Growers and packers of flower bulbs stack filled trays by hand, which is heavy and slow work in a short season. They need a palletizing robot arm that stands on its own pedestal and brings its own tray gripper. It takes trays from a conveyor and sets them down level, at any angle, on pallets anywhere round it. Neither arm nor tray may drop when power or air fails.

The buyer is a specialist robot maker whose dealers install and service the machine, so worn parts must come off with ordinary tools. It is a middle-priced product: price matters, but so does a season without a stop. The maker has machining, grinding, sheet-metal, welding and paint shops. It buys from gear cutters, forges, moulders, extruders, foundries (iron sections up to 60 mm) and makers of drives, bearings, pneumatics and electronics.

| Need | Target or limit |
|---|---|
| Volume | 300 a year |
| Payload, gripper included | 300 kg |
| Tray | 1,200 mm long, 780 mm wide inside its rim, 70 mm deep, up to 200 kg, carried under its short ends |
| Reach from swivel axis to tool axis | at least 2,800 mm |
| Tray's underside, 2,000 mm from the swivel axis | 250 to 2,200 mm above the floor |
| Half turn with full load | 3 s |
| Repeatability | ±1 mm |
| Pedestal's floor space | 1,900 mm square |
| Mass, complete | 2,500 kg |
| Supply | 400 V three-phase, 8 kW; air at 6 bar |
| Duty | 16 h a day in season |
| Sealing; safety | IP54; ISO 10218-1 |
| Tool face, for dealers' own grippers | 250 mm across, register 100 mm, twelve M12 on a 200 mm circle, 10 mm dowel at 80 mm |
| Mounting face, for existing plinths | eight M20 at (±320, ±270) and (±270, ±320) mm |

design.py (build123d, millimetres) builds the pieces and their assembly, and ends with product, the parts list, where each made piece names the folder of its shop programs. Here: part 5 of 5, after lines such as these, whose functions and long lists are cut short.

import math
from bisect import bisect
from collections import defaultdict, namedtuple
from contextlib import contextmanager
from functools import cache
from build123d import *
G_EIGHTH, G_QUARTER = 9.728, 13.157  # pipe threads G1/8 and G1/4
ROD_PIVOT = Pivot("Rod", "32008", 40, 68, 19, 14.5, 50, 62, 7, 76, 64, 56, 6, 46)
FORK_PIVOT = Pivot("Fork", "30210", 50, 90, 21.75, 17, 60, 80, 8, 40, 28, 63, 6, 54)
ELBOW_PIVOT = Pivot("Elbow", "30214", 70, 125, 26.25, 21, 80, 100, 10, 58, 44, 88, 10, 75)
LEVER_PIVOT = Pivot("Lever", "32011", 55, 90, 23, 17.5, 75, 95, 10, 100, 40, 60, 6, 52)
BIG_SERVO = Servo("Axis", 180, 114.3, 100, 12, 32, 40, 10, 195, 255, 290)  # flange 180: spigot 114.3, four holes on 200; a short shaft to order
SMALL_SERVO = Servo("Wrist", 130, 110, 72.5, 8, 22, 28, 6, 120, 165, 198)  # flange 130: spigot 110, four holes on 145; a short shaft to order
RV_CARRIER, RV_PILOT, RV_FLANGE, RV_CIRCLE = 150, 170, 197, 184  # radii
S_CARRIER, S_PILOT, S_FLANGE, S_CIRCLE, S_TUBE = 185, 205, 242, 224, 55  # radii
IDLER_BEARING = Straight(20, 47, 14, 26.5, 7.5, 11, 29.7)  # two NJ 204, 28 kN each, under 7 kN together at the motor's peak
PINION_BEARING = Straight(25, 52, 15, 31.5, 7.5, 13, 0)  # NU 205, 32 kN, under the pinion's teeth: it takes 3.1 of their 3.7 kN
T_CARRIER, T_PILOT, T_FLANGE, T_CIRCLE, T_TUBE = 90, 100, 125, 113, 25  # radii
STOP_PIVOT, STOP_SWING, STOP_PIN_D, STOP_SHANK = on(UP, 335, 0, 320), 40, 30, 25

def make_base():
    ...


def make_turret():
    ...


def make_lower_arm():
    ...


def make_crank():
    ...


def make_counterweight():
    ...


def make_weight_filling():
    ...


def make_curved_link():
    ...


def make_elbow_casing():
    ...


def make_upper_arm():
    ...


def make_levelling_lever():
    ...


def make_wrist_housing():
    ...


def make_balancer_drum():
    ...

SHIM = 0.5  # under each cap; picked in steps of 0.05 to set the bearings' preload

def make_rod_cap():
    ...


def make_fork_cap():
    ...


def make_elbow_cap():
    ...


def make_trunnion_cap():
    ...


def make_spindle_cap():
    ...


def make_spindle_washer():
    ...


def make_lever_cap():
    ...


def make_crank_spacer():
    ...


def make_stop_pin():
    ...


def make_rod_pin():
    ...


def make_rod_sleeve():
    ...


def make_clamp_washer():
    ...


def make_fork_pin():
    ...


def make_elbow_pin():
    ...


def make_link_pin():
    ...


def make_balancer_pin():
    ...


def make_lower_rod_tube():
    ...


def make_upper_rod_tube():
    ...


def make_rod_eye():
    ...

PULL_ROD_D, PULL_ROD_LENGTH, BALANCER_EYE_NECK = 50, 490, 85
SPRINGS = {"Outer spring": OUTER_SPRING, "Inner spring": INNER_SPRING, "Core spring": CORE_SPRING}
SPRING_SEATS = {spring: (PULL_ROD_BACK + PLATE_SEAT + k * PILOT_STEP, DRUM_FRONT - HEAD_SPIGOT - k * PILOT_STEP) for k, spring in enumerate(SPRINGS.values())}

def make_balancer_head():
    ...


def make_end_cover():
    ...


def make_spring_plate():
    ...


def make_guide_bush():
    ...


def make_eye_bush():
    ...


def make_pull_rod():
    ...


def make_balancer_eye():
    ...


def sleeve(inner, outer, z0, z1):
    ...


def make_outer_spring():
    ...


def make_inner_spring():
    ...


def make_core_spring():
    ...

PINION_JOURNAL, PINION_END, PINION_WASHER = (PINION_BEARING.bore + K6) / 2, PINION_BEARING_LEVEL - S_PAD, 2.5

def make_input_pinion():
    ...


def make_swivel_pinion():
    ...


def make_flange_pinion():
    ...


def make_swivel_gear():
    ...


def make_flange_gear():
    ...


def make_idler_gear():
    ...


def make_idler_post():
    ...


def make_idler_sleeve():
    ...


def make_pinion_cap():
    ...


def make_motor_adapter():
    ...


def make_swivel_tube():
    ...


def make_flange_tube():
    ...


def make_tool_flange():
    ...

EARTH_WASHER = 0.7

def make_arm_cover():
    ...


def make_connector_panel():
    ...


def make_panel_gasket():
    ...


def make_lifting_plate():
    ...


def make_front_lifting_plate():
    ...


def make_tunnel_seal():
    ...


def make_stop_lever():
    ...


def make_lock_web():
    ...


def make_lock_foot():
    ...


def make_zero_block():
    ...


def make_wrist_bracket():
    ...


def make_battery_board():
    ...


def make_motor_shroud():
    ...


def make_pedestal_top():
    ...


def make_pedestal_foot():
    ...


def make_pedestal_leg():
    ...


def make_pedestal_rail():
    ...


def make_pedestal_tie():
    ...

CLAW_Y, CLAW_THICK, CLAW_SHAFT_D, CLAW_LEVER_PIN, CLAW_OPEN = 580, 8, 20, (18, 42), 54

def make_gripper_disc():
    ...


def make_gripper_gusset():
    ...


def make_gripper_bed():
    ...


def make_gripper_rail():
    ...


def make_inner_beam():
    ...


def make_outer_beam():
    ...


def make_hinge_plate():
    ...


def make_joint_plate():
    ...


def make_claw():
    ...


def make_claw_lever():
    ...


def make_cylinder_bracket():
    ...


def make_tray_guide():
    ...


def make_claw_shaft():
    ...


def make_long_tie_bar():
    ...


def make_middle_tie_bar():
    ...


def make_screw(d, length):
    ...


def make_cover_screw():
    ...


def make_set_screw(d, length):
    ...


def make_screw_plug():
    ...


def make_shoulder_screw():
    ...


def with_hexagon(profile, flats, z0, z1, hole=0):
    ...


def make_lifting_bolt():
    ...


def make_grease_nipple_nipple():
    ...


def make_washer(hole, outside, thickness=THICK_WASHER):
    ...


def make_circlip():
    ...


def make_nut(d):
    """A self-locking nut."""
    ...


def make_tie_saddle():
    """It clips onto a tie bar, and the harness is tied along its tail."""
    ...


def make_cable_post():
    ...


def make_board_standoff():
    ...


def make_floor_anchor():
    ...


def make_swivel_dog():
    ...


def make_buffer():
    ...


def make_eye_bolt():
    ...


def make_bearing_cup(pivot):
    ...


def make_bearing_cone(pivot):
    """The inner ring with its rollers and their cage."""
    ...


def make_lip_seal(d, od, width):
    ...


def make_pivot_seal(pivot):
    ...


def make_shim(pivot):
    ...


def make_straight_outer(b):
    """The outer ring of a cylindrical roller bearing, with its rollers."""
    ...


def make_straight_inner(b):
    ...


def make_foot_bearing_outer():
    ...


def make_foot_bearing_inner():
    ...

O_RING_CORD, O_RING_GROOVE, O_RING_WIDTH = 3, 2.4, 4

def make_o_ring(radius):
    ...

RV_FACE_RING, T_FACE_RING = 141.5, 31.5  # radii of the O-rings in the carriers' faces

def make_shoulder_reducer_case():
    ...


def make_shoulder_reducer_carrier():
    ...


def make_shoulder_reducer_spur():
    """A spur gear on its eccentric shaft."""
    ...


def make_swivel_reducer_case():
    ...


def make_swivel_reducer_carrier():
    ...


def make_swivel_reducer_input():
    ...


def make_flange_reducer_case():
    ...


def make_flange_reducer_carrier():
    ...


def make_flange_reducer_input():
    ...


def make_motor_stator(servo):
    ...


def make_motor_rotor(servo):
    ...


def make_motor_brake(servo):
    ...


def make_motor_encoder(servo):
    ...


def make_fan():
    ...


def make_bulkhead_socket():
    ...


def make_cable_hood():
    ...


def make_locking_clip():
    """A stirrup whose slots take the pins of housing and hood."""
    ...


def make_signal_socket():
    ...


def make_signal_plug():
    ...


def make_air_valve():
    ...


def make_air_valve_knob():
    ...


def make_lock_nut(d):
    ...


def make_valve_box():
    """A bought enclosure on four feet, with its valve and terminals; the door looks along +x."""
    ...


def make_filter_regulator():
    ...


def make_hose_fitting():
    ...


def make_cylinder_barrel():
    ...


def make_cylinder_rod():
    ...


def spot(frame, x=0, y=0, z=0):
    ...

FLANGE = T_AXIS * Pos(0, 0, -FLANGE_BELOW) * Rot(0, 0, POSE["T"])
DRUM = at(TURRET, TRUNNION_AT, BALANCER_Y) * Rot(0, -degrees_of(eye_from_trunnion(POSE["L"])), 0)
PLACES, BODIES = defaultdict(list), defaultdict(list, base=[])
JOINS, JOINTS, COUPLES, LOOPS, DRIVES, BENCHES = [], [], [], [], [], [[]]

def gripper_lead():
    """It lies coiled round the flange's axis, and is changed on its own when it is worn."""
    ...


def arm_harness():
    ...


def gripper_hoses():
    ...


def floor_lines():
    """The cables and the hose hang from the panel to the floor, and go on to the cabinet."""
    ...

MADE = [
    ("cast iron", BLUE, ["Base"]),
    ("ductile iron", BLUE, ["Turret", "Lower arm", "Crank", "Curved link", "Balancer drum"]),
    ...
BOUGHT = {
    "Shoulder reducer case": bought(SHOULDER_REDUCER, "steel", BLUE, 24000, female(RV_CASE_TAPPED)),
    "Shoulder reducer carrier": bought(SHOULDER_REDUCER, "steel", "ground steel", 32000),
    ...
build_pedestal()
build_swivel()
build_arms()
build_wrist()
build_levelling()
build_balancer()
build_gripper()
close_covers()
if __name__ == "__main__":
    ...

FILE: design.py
    assembly = Compound(children=[
        *[place * piece for piece in [make_pedestal_top()] for place in PLACES["Pedestal top"]],  # Pedestal top
        *[place * piece for piece in [make_pedestal_leg()] for place in PLACES["Pedestal leg"]],  # Pedestal leg
        *[place * piece for piece in [make_pedestal_rail()] for place in PLACES["Pedestal rail"]],  # Pedestal rail
        *[place * piece for piece in [make_pedestal_tie()] for place in PLACES["Pedestal tie"]],  # Pedestal tie
        *[place * piece for piece in [make_pedestal_foot()] for place in PLACES["Pedestal foot"]],  # Pedestal foot
        *[place * piece for piece in [make_floor_anchor()] for place in PLACES["Floor anchor"]],  # Floor anchor
        *[place * piece for piece in [make_base()] for place in PLACES["Base"]],  # Base
        *[place * piece for piece in [make_tunnel_seal()] for place in PLACES["Tunnel seal"]],  # Tunnel seal
        *[place * piece for piece in [make_long_tie_bar()] for place in PLACES["Long tie bar"]],  # Long tie bar
        *[place * piece for piece in [make_tie_saddle()] for place in PLACES["Tie saddle"]],  # Tie saddle
        *[place * piece for piece in [make_swivel_reducer_case()] for place in PLACES["Swivel reducer case"]],  # Swivel reducer case
        *[place * piece for piece in [make_swivel_reducer_carrier()] for place in PLACES["Swivel reducer carrier"]],  # Swivel reducer carrier
        *[place * piece for piece in [make_swivel_reducer_input()] for place in PLACES["Swivel reducer input"]],  # Swivel reducer input
        *[place * piece for piece in [make_swivel_tube()] for place in PLACES["Swivel tube"]],  # Swivel tube
        *[place * piece for piece in [sleeve(0, 6, 0, 50)] for place in PLACES["Base dowel"]],  # Base dowel
        *[place * piece for piece in [sleeve(3.2, 5.5, 0, EARTH_WASHER)] for place in PLACES["Earth lock washer"]],  # Earth lock washer
        *[place * piece for piece in [make_screw(6, 12)] for place in PLACES["Earth screw"]],  # Earth screw
        *[place * piece for piece in [make_lifting_plate()] for place in PLACES["Lifting plate"]],  # Lifting plate
        *[place * piece for piece in [make_front_lifting_plate()] for place in PLACES["Front lifting plate"]],  # Front lifting plate
        *[place * piece for piece in [make_lifting_bolt()] for place in PLACES["Lifting bolt"]],  # Lifting bolt
        *[place * piece for piece in [make_zero_block()] for place in PLACES["Zero block"]],  # Zero block
        *[place * piece for piece in [make_swivel_gear()] for place in PLACES["Swivel gear"]],  # Swivel gear
        *[place * piece for piece in [make_o_ring(S_PILOT - O_RING_GROOVE / 2)] for place in PLACES["Swivel O-ring"]],  # Swivel O-ring
        *[place * piece for piece in [make_turret()] for place in PLACES["Turret"]],  # Turret
        *[place * piece for piece in [make_idler_gear()] for place in PLACES["Idler gear"]],  # Idler gear
        *[place * piece for piece in [make_straight_outer(IDLER_BEARING)] for place in PLACES["Idler bearing outer"]],  # Idler bearing outer
        *[place * piece for piece in [make_straight_inner(IDLER_BEARING)] for place in PLACES["Idler bearing inner"]],  # Idler bearing inner
        *[place * piece for piece in [make_idler_post()] for place in PLACES["Idler post"]],  # Idler post
        *[place * piece for piece in [make_circlip()] for place in PLACES["Idler circlip"]],  # Idler circlip
        *[place * piece for piece in [make_idler_sleeve()] for place in PLACES["Idler sleeve"]],  # Idler sleeve
        *[place * piece for piece in [make_straight_outer(PINION_BEARING)] for place in PLACES["Pinion bearing outer"]],  # Pinion bearing outer
        *[place * piece for piece in [make_straight_inner(PINION_BEARING)] for place in PLACES["Pinion bearing inner"]],  # Pinion bearing inner
        *[place * piece for piece in [make_washer(10.5, 30, PINION_WASHER)] for place in PLACES["Pinion washer"]],  # Pinion washer
        *[place * piece for piece in [make_pinion_cap()] for place in PLACES["Pinion cap"]],  # Pinion cap
        *[place * piece for piece in [make_stop_lever()] for place in PLACES["Stop lever"]],  # Stop lever
        *[place * piece for piece in [make_stop_pin()] for place in PLACES["Stop pin"]],  # Stop pin
        *[place * piece for piece in [make_lip_seal(2 * S_TUBE, 2 * S_TUBE + 20, 12)] for place in PLACES["Swivel tube seal"]],  # Swivel tube seal
        *[place * piece for piece in [make_screw_plug()] for place in PLACES["Screw plug"]],  # Screw plug
        *[place * piece for piece in [make_cable_post()] for place in PLACES["Cable post"]],  # Cable post
        *[place * piece for piece in [make_motor_stator(BIG_SERVO)] for place in PLACES["Axis motor stator"]],  # Axis motor stator
        *[place * piece for piece in [make_motor_brake(BIG_SERVO)] for place in PLACES["Axis motor brake"]],  # Axis motor brake
        *[place * piece for piece in [make_motor_encoder(BIG_SERVO)] for place in PLACES["Axis motor encoder"]],  # Axis motor encoder
        *[place * piece for piece in [make_motor_rotor(BIG_SERVO)] for place in PLACES["Axis motor rotor"]],  # Axis motor rotor
        *[place * piece for piece in [make_swivel_pinion()] for place in PLACES["Swivel pinion"]],  # Swivel pinion
        *[place * piece for piece in [make_motor_shroud()] for place in PLACES["Motor shroud"]],  # Motor shroud
        *[place * piece for piece in [make_fan()] for place in PLACES["Fan"]],  # Fan
        *[place * piece for piece in [make_nut(4)] for place in PLACES["Nut M4"]],  # Nut M4
        *[place * piece for piece in [make_swivel_dog()] for place in PLACES["Swivel dog"]],  # Swivel dog
        *[place * piece for piece in [make_eye_bolt()] for place in PLACES["Eye bolt"]],  # Eye bolt
        *[place * piece for piece in [make_lower_arm()] for place in PLACES["Lower arm"]],  # Lower arm
        *[place * piece for piece in [make_buffer()] for place in PLACES["Buffer"]],  # Buffer
        *[place * piece for piece in [make_shoulder_reducer_case()] for place in PLACES["Shoulder reducer case"]],  # Shoulder reducer case
        *[place * piece for piece in [make_shoulder_reducer_carrier()] for place in PLACES["Shoulder reducer carrier"]],  # Shoulder reducer carrier
        *[place * piece for piece in [make_shoulder_reducer_spur()] for place in PLACES["Shoulder reducer spur"]],  # Shoulder reducer spur
        *[place * piece for piece in [make_o_ring(RV_PILOT - O_RING_GROOVE / 2)] for place in PLACES["Cheek O-ring"]],  # Cheek O-ring
        *[place * piece for piece in [make_o_ring(RV_CARRIER + O_RING_GROOVE / 2)] for place in PLACES["Adapter O-ring"]],  # Adapter O-ring
        *[place * piece for piece in [make_o_ring(RV_FACE_RING)] for place in PLACES["Carrier O-ring"]],  # Carrier O-ring
        *[place * piece for piece in [make_motor_adapter()] for place in PLACES["Motor adapter"]],  # Motor adapter
        *[place * piece for piece in [make_input_pinion()] for place in PLACES["Input pinion"]],  # Input pinion
        *[place * piece for piece in [make_crank()] for place in PLACES["Crank"]],  # Crank
        *[place * piece for piece in [make_foot_bearing_outer()] for place in PLACES["Foot bearing outer"]],  # Foot bearing outer
        *[place * piece for piece in [make_foot_bearing_inner()] for place in PLACES["Foot bearing inner"]],  # Foot bearing inner
        *[place * piece for piece in [make_crank_spacer()] for place in PLACES["Crank spacer"]],  # Crank spacer
        *[place * piece for piece in [make_elbow_casing()] for place in PLACES["Elbow casing"]],  # Elbow casing
        *[place * piece for piece in [make_middle_tie_bar()] for place in PLACES["Middle tie bar"]],  # Middle tie bar

        *[place * piece for piece in [sleeve(0, 4, 0, 24)] for place in PLACES["Arm dowel"]],  # Arm dowel
        *[place * piece for piece in [make_upper_arm()] for place in PLACES["Upper arm"]],  # Upper arm
        *[place * piece for piece in [make_washer(10.5, 25)] for place in PLACES["Arm washer"]],  # Arm washer
        *[place * piece for piece in [make_elbow_pin()] for place in PLACES["Elbow pin"]],  # Elbow pin
        *[place * piece for piece in [make_pivot_seal(ELBOW_PIVOT)] for place in PLACES["Elbow seal"]],  # Elbow seal
        *[place * piece for piece in [make_bearing_cup(ELBOW_PIVOT)] for place in PLACES["Elbow bearing cup"]],  # Elbow bearing cup
        *[place * piece for piece in [make_bearing_cone(ELBOW_PIVOT)] for place in PLACES["Elbow bearing cone"]],  # Elbow bearing cone
        *[place * piece for piece in [make_shim(ELBOW_PIVOT)] for place in PLACES["Elbow shim"]],  # Elbow shim
        *[place * piece for piece in [make_spindle_cap()] for place in PLACES["Spindle cap"]],  # Spindle cap
        *[place * piece for piece in [make_levelling_lever()] for place in PLACES["Levelling lever"]],  # Levelling lever
        *[place * piece for piece in [make_bearing_cup(LEVER_PIVOT)] for place in PLACES["Lever bearing cup"]],  # Lever bearing cup
        *[place * piece for piece in [make_bearing_cone(LEVER_PIVOT)] for place in PLACES["Lever bearing cone"]],  # Lever bearing cone
        *[place * piece for piece in [make_pivot_seal(LEVER_PIVOT)] for place in PLACES["Lever seal"]],  # Lever seal
        *[place * piece for piece in [make_washer(42, 52, SHIM)] for place in PLACES["Spindle shim"]],  # Spindle shim
        *[place * piece for piece in [make_spindle_washer()] for place in PLACES["Spindle washer"]],  # Spindle washer
        *[place * piece for piece in [make_lever_cap()] for place in PLACES["Lever cap"]],  # Lever cap
        *[place * piece for piece in [make_grease_nipple_nipple()] for place in PLACES["Grease nipple"]],  # Grease nipple
        *[place * piece for piece in [make_rod_pin()] for place in PLACES["Rod pin"]],  # Rod pin
        *[place * piece for piece in [make_pivot_seal(ROD_PIVOT)] for place in PLACES["Rod seal"]],  # Rod seal
        *[place * piece for piece in [make_rod_sleeve()] for place in PLACES["Rod sleeve"]],  # Rod sleeve
        *[place * piece for piece in [make_bearing_cup(ROD_PIVOT)] for place in PLACES["Rod bearing cup"]],  # Rod bearing cup
        *[place * piece for piece in [make_bearing_cone(ROD_PIVOT)] for place in PLACES["Rod bearing cone"]],  # Rod bearing cone
        *[place * piece for piece in [make_shim(ROD_PIVOT)] for place in PLACES["Rod shim"]],  # Rod shim
        *[place * piece for piece in [make_rod_cap()] for place in PLACES["Rod cap"]],  # Rod cap
        *[place * piece for piece in [make_set_screw(6, 6)] for place in PLACES["Cap plug"]],  # Cap plug
        *[place * piece for piece in [make_elbow_cap()] for place in PLACES["Elbow cap"]],  # Elbow cap
        *[place * piece for piece in [make_curved_link()] for place in PLACES["Curved link"]],  # Curved link
        *[place * piece for piece in [make_link_pin()] for place in PLACES["Link pin"]],  # Link pin
        *[place * piece for piece in [make_pivot_seal(FORK_PIVOT)] for place in PLACES["Fork seal"]],  # Fork seal
        *[place * piece for piece in [make_bearing_cup(FORK_PIVOT)] for place in PLACES["Fork bearing cup"]],  # Fork bearing cup
        *[place * piece for piece in [make_bearing_cone(FORK_PIVOT)] for place in PLACES["Fork bearing cone"]],  # Fork bearing cone
        *[place * piece for piece in [make_shim(FORK_PIVOT)] for place in PLACES["Fork shim"]],  # Fork shim
        *[place * piece for piece in [make_fork_cap()] for place in PLACES["Fork cap"]],  # Fork cap
        *[place * piece for piece in [make_counterweight()] for place in PLACES["Counterweight"]],  # Counterweight
        *[place * piece for piece in [make_weight_filling()] for place in PLACES["Weight filling"]],  # Weight filling
        *[place * piece for piece in [make_wrist_housing()] for place in PLACES["Wrist housing"]],  # Wrist housing
        *[place * piece for piece in [make_lip_seal(2 * T_TUBE, 2 * T_TUBE + 15, 8)] for place in PLACES["Flange tube seal"]],  # Flange tube seal
        *[place * piece for piece in [make_flange_reducer_case()] for place in PLACES["Flange reducer case"]],  # Flange reducer case
        *[place * piece for piece in [make_flange_reducer_carrier()] for place in PLACES["Flange reducer carrier"]],  # Flange reducer carrier
        *[place * piece for piece in [make_flange_reducer_input()] for place in PLACES["Flange reducer input"]],  # Flange reducer input
        *[place * piece for piece in [make_flange_gear()] for place in PLACES["Flange gear"]],  # Flange gear
        *[place * piece for piece in [make_o_ring(T_PILOT - O_RING_GROOVE / 2)] for place in PLACES["Flange O-ring"]],  # Flange O-ring
        *[place * piece for piece in [make_o_ring(T_FACE_RING)] for place in PLACES["Tube O-ring"]],  # Tube O-ring
        *[place * piece for piece in [make_flange_tube()] for place in PLACES["Flange tube"]],  # Flange tube
        *[place * piece for piece in [make_tool_flange()] for place in PLACES["Tool flange"]],  # Tool flange
        *[place * piece for piece in [make_motor_stator(SMALL_SERVO)] for place in PLACES["Wrist motor stator"]],  # Wrist motor stator
        *[place * piece for piece in [make_motor_brake(SMALL_SERVO)] for place in PLACES["Wrist motor brake"]],  # Wrist motor brake
        *[place * piece for piece in [make_motor_encoder(SMALL_SERVO)] for place in PLACES["Wrist motor encoder"]],  # Wrist motor encoder
        *[place * piece for piece in [make_motor_rotor(SMALL_SERVO)] for place in PLACES["Wrist motor rotor"]],  # Wrist motor rotor
        *[place * piece for piece in [make_flange_pinion()] for place in PLACES["Flange pinion"]],  # Flange pinion
        *[place * piece for piece in [make_wrist_bracket()] for place in PLACES["Wrist bracket"]],  # Wrist bracket
        *[place * piece for piece in [make_nut(6)] for place in PLACES["Nut M6"]],  # Nut M6
        *[place * piece for piece in [make_fork_pin()] for place in PLACES["Fork pin"]],  # Fork pin
        *[place * piece for piece in [make_lower_rod_tube()] for place in PLACES["Lower rod tube"]],  # Lower rod tube
        *[place * piece for piece in [make_rod_eye()] for place in PLACES["Rod eye"]],  # Rod eye
        *[place * piece for piece in [make_clamp_washer()] for place in PLACES["Clamp washer"]],  # Clamp washer
        *[place * piece for piece in [make_upper_rod_tube()] for place in PLACES["Upper rod tube"]],  # Upper rod tube
        *[place * piece for piece in [make_balancer_drum()] for place in PLACES["Balancer drum"]],  # Balancer drum
        *[place * piece for piece in [make_pull_rod()] for place in PLACES["Pull rod"]],  # Pull rod
        *[place * piece for piece in [make_spring_plate()] for place in PLACES["Spring plate"]],  # Spring plate
        *[place * piece for piece in [make_outer_spring()] for place in PLACES["Outer spring"]],  # Outer spring
        *[place * piece for piece in [make_inner_spring()] for place in PLACES["Inner spring"]],  # Inner spring
        *[place * piece for piece in [make_core_spring()] for place in PLACES["Core spring"]],  # Core spring
        *[place * piece for piece in [make_balancer_head()] for place in PLACES["Balancer head"]],  # Balancer head
        *[place * piece for piece in [make_guide_bush()] for place in PLACES["Guide bush"]],  # Guide bush
        *[place * piece for piece in [make_lip_seal(PULL_ROD_D, 60, 7)] for place in PLACES["Rod wiper"]],  # Rod wiper
        *[place * piece for piece in [sleeve(0, 10, -70, 0)] for place in PLACES["Eye stud"]],  # Eye stud
        *[place * piece for piece in [make_balancer_eye()] for place in PLACES["Balancer eye"]],  # Balancer eye
        *[place * piece for piece in [make_eye_bush()] for place in PLACES["Eye bush"]],  # Eye bush
        *[place * piece for piece in [make_end_cover()] for place in PLACES["End cover"]],  # End cover
        *[place * piece for piece in [make_trunnion_cap()] for place in PLACES["Trunnion cap"]],  # Trunnion cap
        *[place * piece for piece in [make_balancer_pin()] for place in PLACES["Balancer pin"]],  # Balancer pin
        *[place * piece for piece in [make_gripper_disc()] for place in PLACES["Gripper disc"]],  # Gripper disc
        *[place * piece for piece in [make_gripper_gusset()] for place in PLACES["Gripper gusset"]],  # Gripper gusset
        *[place * piece for piece in [make_gripper_bed()] for place in PLACES["Gripper bed"]],  # Gripper bed
        *[place * piece for piece in [sleeve(0, 5, 0, 24)] for place in PLACES["Tool dowel"]],  # Tool dowel
        *[place * piece for piece in [make_valve_box()] for place in PLACES["Valve box"]],  # Valve box
        *[place * piece for piece in [make_inner_beam()] for place in PLACES["Inner beam"]],  # Inner beam
        *[place * piece for piece in [make_filter_regulator()] for place in PLACES["Filter regulator"]],  # Filter regulator
        *[place * piece for piece in [make_hose_fitting()] for place in PLACES["Hose fitting"]],  # Hose fitting
        *[place * piece for piece in [make_nut(8)] for place in PLACES["Nut M8"]],  # Nut M8
        *[place * piece for piece in [make_gripper_rail()] for place in PLACES["Gripper rail"]],  # Gripper rail
        *[place * piece for piece in [make_outer_beam()] for place in PLACES["Outer beam"]],  # Outer beam
        *[place * piece for piece in [make_washer(8.4, 23)] for place in PLACES["Profile washer"]],  # Profile washer
        *[place * piece for piece in [make_joint_plate()] for place in PLACES["Joint plate"]],  # Joint plate
        *[place * piece for piece in [make_tray_guide()] for place in PLACES["Tray guide"]],  # Tray guide
        *[place * piece for piece in [make_claw_shaft()] for place in PLACES["Claw shaft"]],  # Claw shaft
        *[place * piece for piece in [make_claw_lever()] for place in PLACES["Claw lever"]],  # Claw lever
        *[place * piece for piece in [make_claw()] for place in PLACES["Claw"]],  # Claw
        *[place * piece for piece in [make_hinge_plate()] for place in PLACES["Hinge plate"]],  # Hinge plate
        *[place * piece for piece in [sleeve(CLAW_SHAFT_D / 2 + 0.04, CLAW_SHAFT_D / 2 + 1.5, 0, CLAW_THICK)] for place in PLACES["Claw bush"]],  # Claw bush
        *[place * piece for piece in [make_cylinder_bracket()] for place in PLACES["Cylinder bracket"]],  # Cylinder bracket
        *[place * piece for piece in [make_cylinder_barrel()] for place in PLACES["Cylinder barrel"]],  # Cylinder barrel
        *[place * piece for piece in [make_cylinder_rod()] for place in PLACES["Cylinder rod"]],  # Cylinder rod
        *[place * piece for piece in [make_shoulder_screw()] for place in PLACES["Shoulder screw"]],  # Shoulder screw
        *[place * piece for piece in [make_panel_gasket()] for place in PLACES["Panel gasket"]],  # Panel gasket
        *[place * piece for piece in [make_connector_panel()] for place in PLACES["Connector panel"]],  # Connector panel
        *[place * piece for piece in [make_bulkhead_socket()] for place in PLACES["Bulkhead socket"]],  # Bulkhead socket
        *[place * piece for piece in [make_signal_socket()] for place in PLACES["Signal socket"]],  # Signal socket
        *[place * piece for piece in [make_lock_nut(20)] for place in PLACES["Socket nut"]],  # Socket nut
        *[place * piece for piece in [make_air_valve()] for place in PLACES["Air valve"]],  # Air valve
        *[place * piece for piece in [make_air_valve_knob()] for place in PLACES["Air valve knob"]],  # Air valve knob
        *[place * piece for piece in [make_lock_nut(16)] for place in PLACES["Bulkhead nut"]],  # Bulkhead nut
        *[place * piece for piece in [with_hexagon(None, 14, 0, 3, G_EIGHTH)] for place in PLACES["Plug nut"]],  # Plug nut
        *[place * piece for piece in [make_board_standoff()] for place in PLACES["Board standoff"]],  # Board standoff
        *[place * piece for piece in [make_battery_board()] for place in PLACES["Battery board"]],  # Battery board
        *[place * piece for piece in [make_cable_hood()] for place in PLACES["Cable hood"]],  # Cable hood
        *[place * piece for piece in [make_locking_clip()] for place in PLACES["Locking clip"]],  # Locking clip
        *[place * piece for piece in [make_signal_plug()] for place in PLACES["Signal plug"]],  # Signal plug
        *[place * piece for piece in [make_lock_web()] for place in PLACES["Lock web"]],  # Lock web
        *[place * piece for piece in [make_lock_foot()] for place in PLACES["Lock foot"]],  # Lock foot
        *[place * piece for piece in [make_arm_cover()] for place in PLACES["Arm cover"]],  # Arm cover
        *[place * piece for piece in [make_cover_screw()] for place in PLACES["Cover screw"]],  # Cover screw
        *[place * piece for piece in [make_screw(3, 6)] for place in PLACES["Screw M3x6"]],  # Screw M3x6
        *[place * piece for piece in [make_screw(4, 8)] for place in PLACES["Screw M4x8"]],  # Screw M4x8
        *[place * piece for piece in [make_screw(4, 65)] for place in PLACES["Screw M4x65"]],  # Screw M4x65
        *[place * piece for piece in [make_screw(5, 16)] for place in PLACES["Screw M5x16"]],  # Screw M5x16
        *[place * piece for piece in [make_screw(6, 12)] for place in PLACES["Screw M6x12"]],  # Screw M6x12
        *[place * piece for piece in [make_screw(6, 16)] for place in PLACES["Screw M6x16"]],  # Screw M6x16
        *[place * piece for piece in [make_screw(6, 20)] for place in PLACES["Screw M6x20"]],  # Screw M6x20
        *[place * piece for piece in [make_screw(6, 25)] for place in PLACES["Screw M6x25"]],  # Screw M6x25
        *[place * piece for piece in [make_screw(6, 35)] for place in PLACES["Screw M6x35"]],  # Screw M6x35
        *[place * piece for piece in [make_screw(6, 45)] for place in PLACES["Screw M6x45"]],  # Screw M6x45
        *[place * piece for piece in [make_screw(8, 25)] for place in PLACES["Screw M8x25"]],  # Screw M8x25
        *[place * piece for piece in [make_screw(8, 35)] for place in PLACES["Screw M8x35"]],  # Screw M8x35
        *[place * piece for piece in [make_screw(8, 70)] for place in PLACES["Screw M8x70"]],  # Screw M8x70
        *[place * piece for piece in [make_screw(10, 30)] for place in PLACES["Screw M10x30"]],  # Screw M10x30
        *[place * piece for piece in [make_screw(10, 35)] for place in PLACES["Screw M10x35"]],  # Screw M10x35
        *[place * piece for piece in [make_screw(10, 45)] for place in PLACES["Screw M10x45"]],  # Screw M10x45
        *[place * piece for piece in [make_screw(10, 50)] for place in PLACES["Screw M10x50"]],  # Screw M10x50
        *[place * piece for piece in [make_screw(10, 60)] for place in PLACES["Screw M10x60"]],  # Screw M10x60
        *[place * piece for piece in [make_screw(10, 70)] for place in PLACES["Screw M10x70"]],  # Screw M10x70
        *[place * piece for piece in [make_screw(10, 100)] for place in PLACES["Screw M10x100"]],  # Screw M10x100
        *[place * piece for piece in [make_screw(10, 160)] for place in PLACES["Screw M10x160"]],  # Screw M10x160
        *[place * piece for piece in [make_screw(12, 30)] for place in PLACES["Screw M12x30"]],  # Screw M12x30
        *[place * piece for piece in [make_screw(12, 40)] for place in PLACES["Screw M12x40"]],  # Screw M12x40
        *[place * piece for piece in [make_screw(12, 70)] for place in PLACES["Screw M12x70"]],  # Screw M12x70
        *[place * piece for piece in [make_screw(12, 90)] for place in PLACES["Screw M12x90"]],  # Screw M12x90
        *[place * piece for piece in [make_screw(12, 140)] for place in PLACES["Screw M12x140"]],  # Screw M12x140
        *[place * piece for piece in [make_screw(16, 60)] for place in PLACES["Screw M16x60"]],  # Screw M16x60
        *[place * piece for piece in [make_screw(16, 80)] for place in PLACES["Screw M16x80"]],  # Screw M16x80
        *[place * piece for piece in [make_screw(20, 55)] for place in PLACES["Screw M20x55"]],  # Screw M20x55
        *[place * piece for piece in [make_screw(20, 60)] for place in PLACES["Screw M20x60"]],  # Screw M20x60
        *[place * piece for piece in [make_screw(20, 70)] for place in PLACES["Screw M20x70"]],  # Screw M20x70
    ])

    product = {
        "name": "Four-axis palletizing robot",
        "yearly": 300,
        "pieces": {**{name: {"folder": name.lower().replace(" ", "_"), "material": material, "finish": finish} for material, finish, names in MADE for name in names},
                   **BOUGHT, **{name: {"bought": name.replace("Screw", "ISO4762"), "finish": "blackened steel"} for name in PLACES if name.startswith("Screw M")}},
        "bodies": BODIES,
        "joins": JOINS,
        "joints": sorted(JOINTS, key=lambda joint: list(BODIES).index(joint["on"])),
        "loops": LOOPS,
        "couples": COUPLES,
        "springs": [{"copy": f"{name}-1", "from": ["drum", spot(DRUM, SPRING_SEATS[spring][1])], "to": ["pull rod", spot(DRUM, SPRING_SEATS[spring][0])]} for name, spring in SPRINGS.items()],
        "followers": [{"joint": "stop lever", "between": ["Stop lever-1", "Zero block-1"], "pushed": True}],
        "stops": [{"joint": "stop lever", "at": way * STOP_SWING, "between": ["Stop lever-1", "Turret-1"]} for way in (-1, 1)],
        # At full reach with 300 kg, U holds 4.2 kN m. The links lead that moment past L, which holds 4.2 kN m at most, as the balancer gives up to 3.9
        "drives": DRIVES,
        "tools": [{"on": "Tool flange-1", "at": spot(FLANGE), "payload_kg": 300}],  # the gripper counts toward it; the controller keeps it clear of the pedestal
        "harnesses": [*arm_harness(), gripper_lead(), *gripper_hoses(), *floor_lines()],
        "order": BENCHES[0],
        "stands": False,
        "mounted": [f"{piece}-{k}" for piece in ("Pedestal foot", "Floor anchor") for k in range(1, 5)],
        "show": [{"move": {"L": 6, "U": -4, "left claw": CLAW_OPEN, "right claw": CLAW_OPEN}, "seconds": 0.6},
                 {"move": {"left claw": 0, "right claw": 0}, "seconds": 0.4},
                 {"move": {"L": -24, "U": 45}, "seconds": 1},
                 {"move": {"S": -130, "T": 130}, "seconds": 1.6},
                 {"move": {"L": 30, "U": 20}, "seconds": 1},
                 {"move": {"left claw": CLAW_OPEN, "right claw": CLAW_OPEN}, "seconds": 0.4},
                 {"move": {"S": 0, "L": 0, "U": 0, "T": 0, "left claw": 0, "right claw": 0}, "seconds": 1.6}],
        "spec": {"grams": 2230000, "volts": 400, "watts": 8000, "ip": 54, "mates": [["Tool flange-1", "PCD 200"]]},
    }
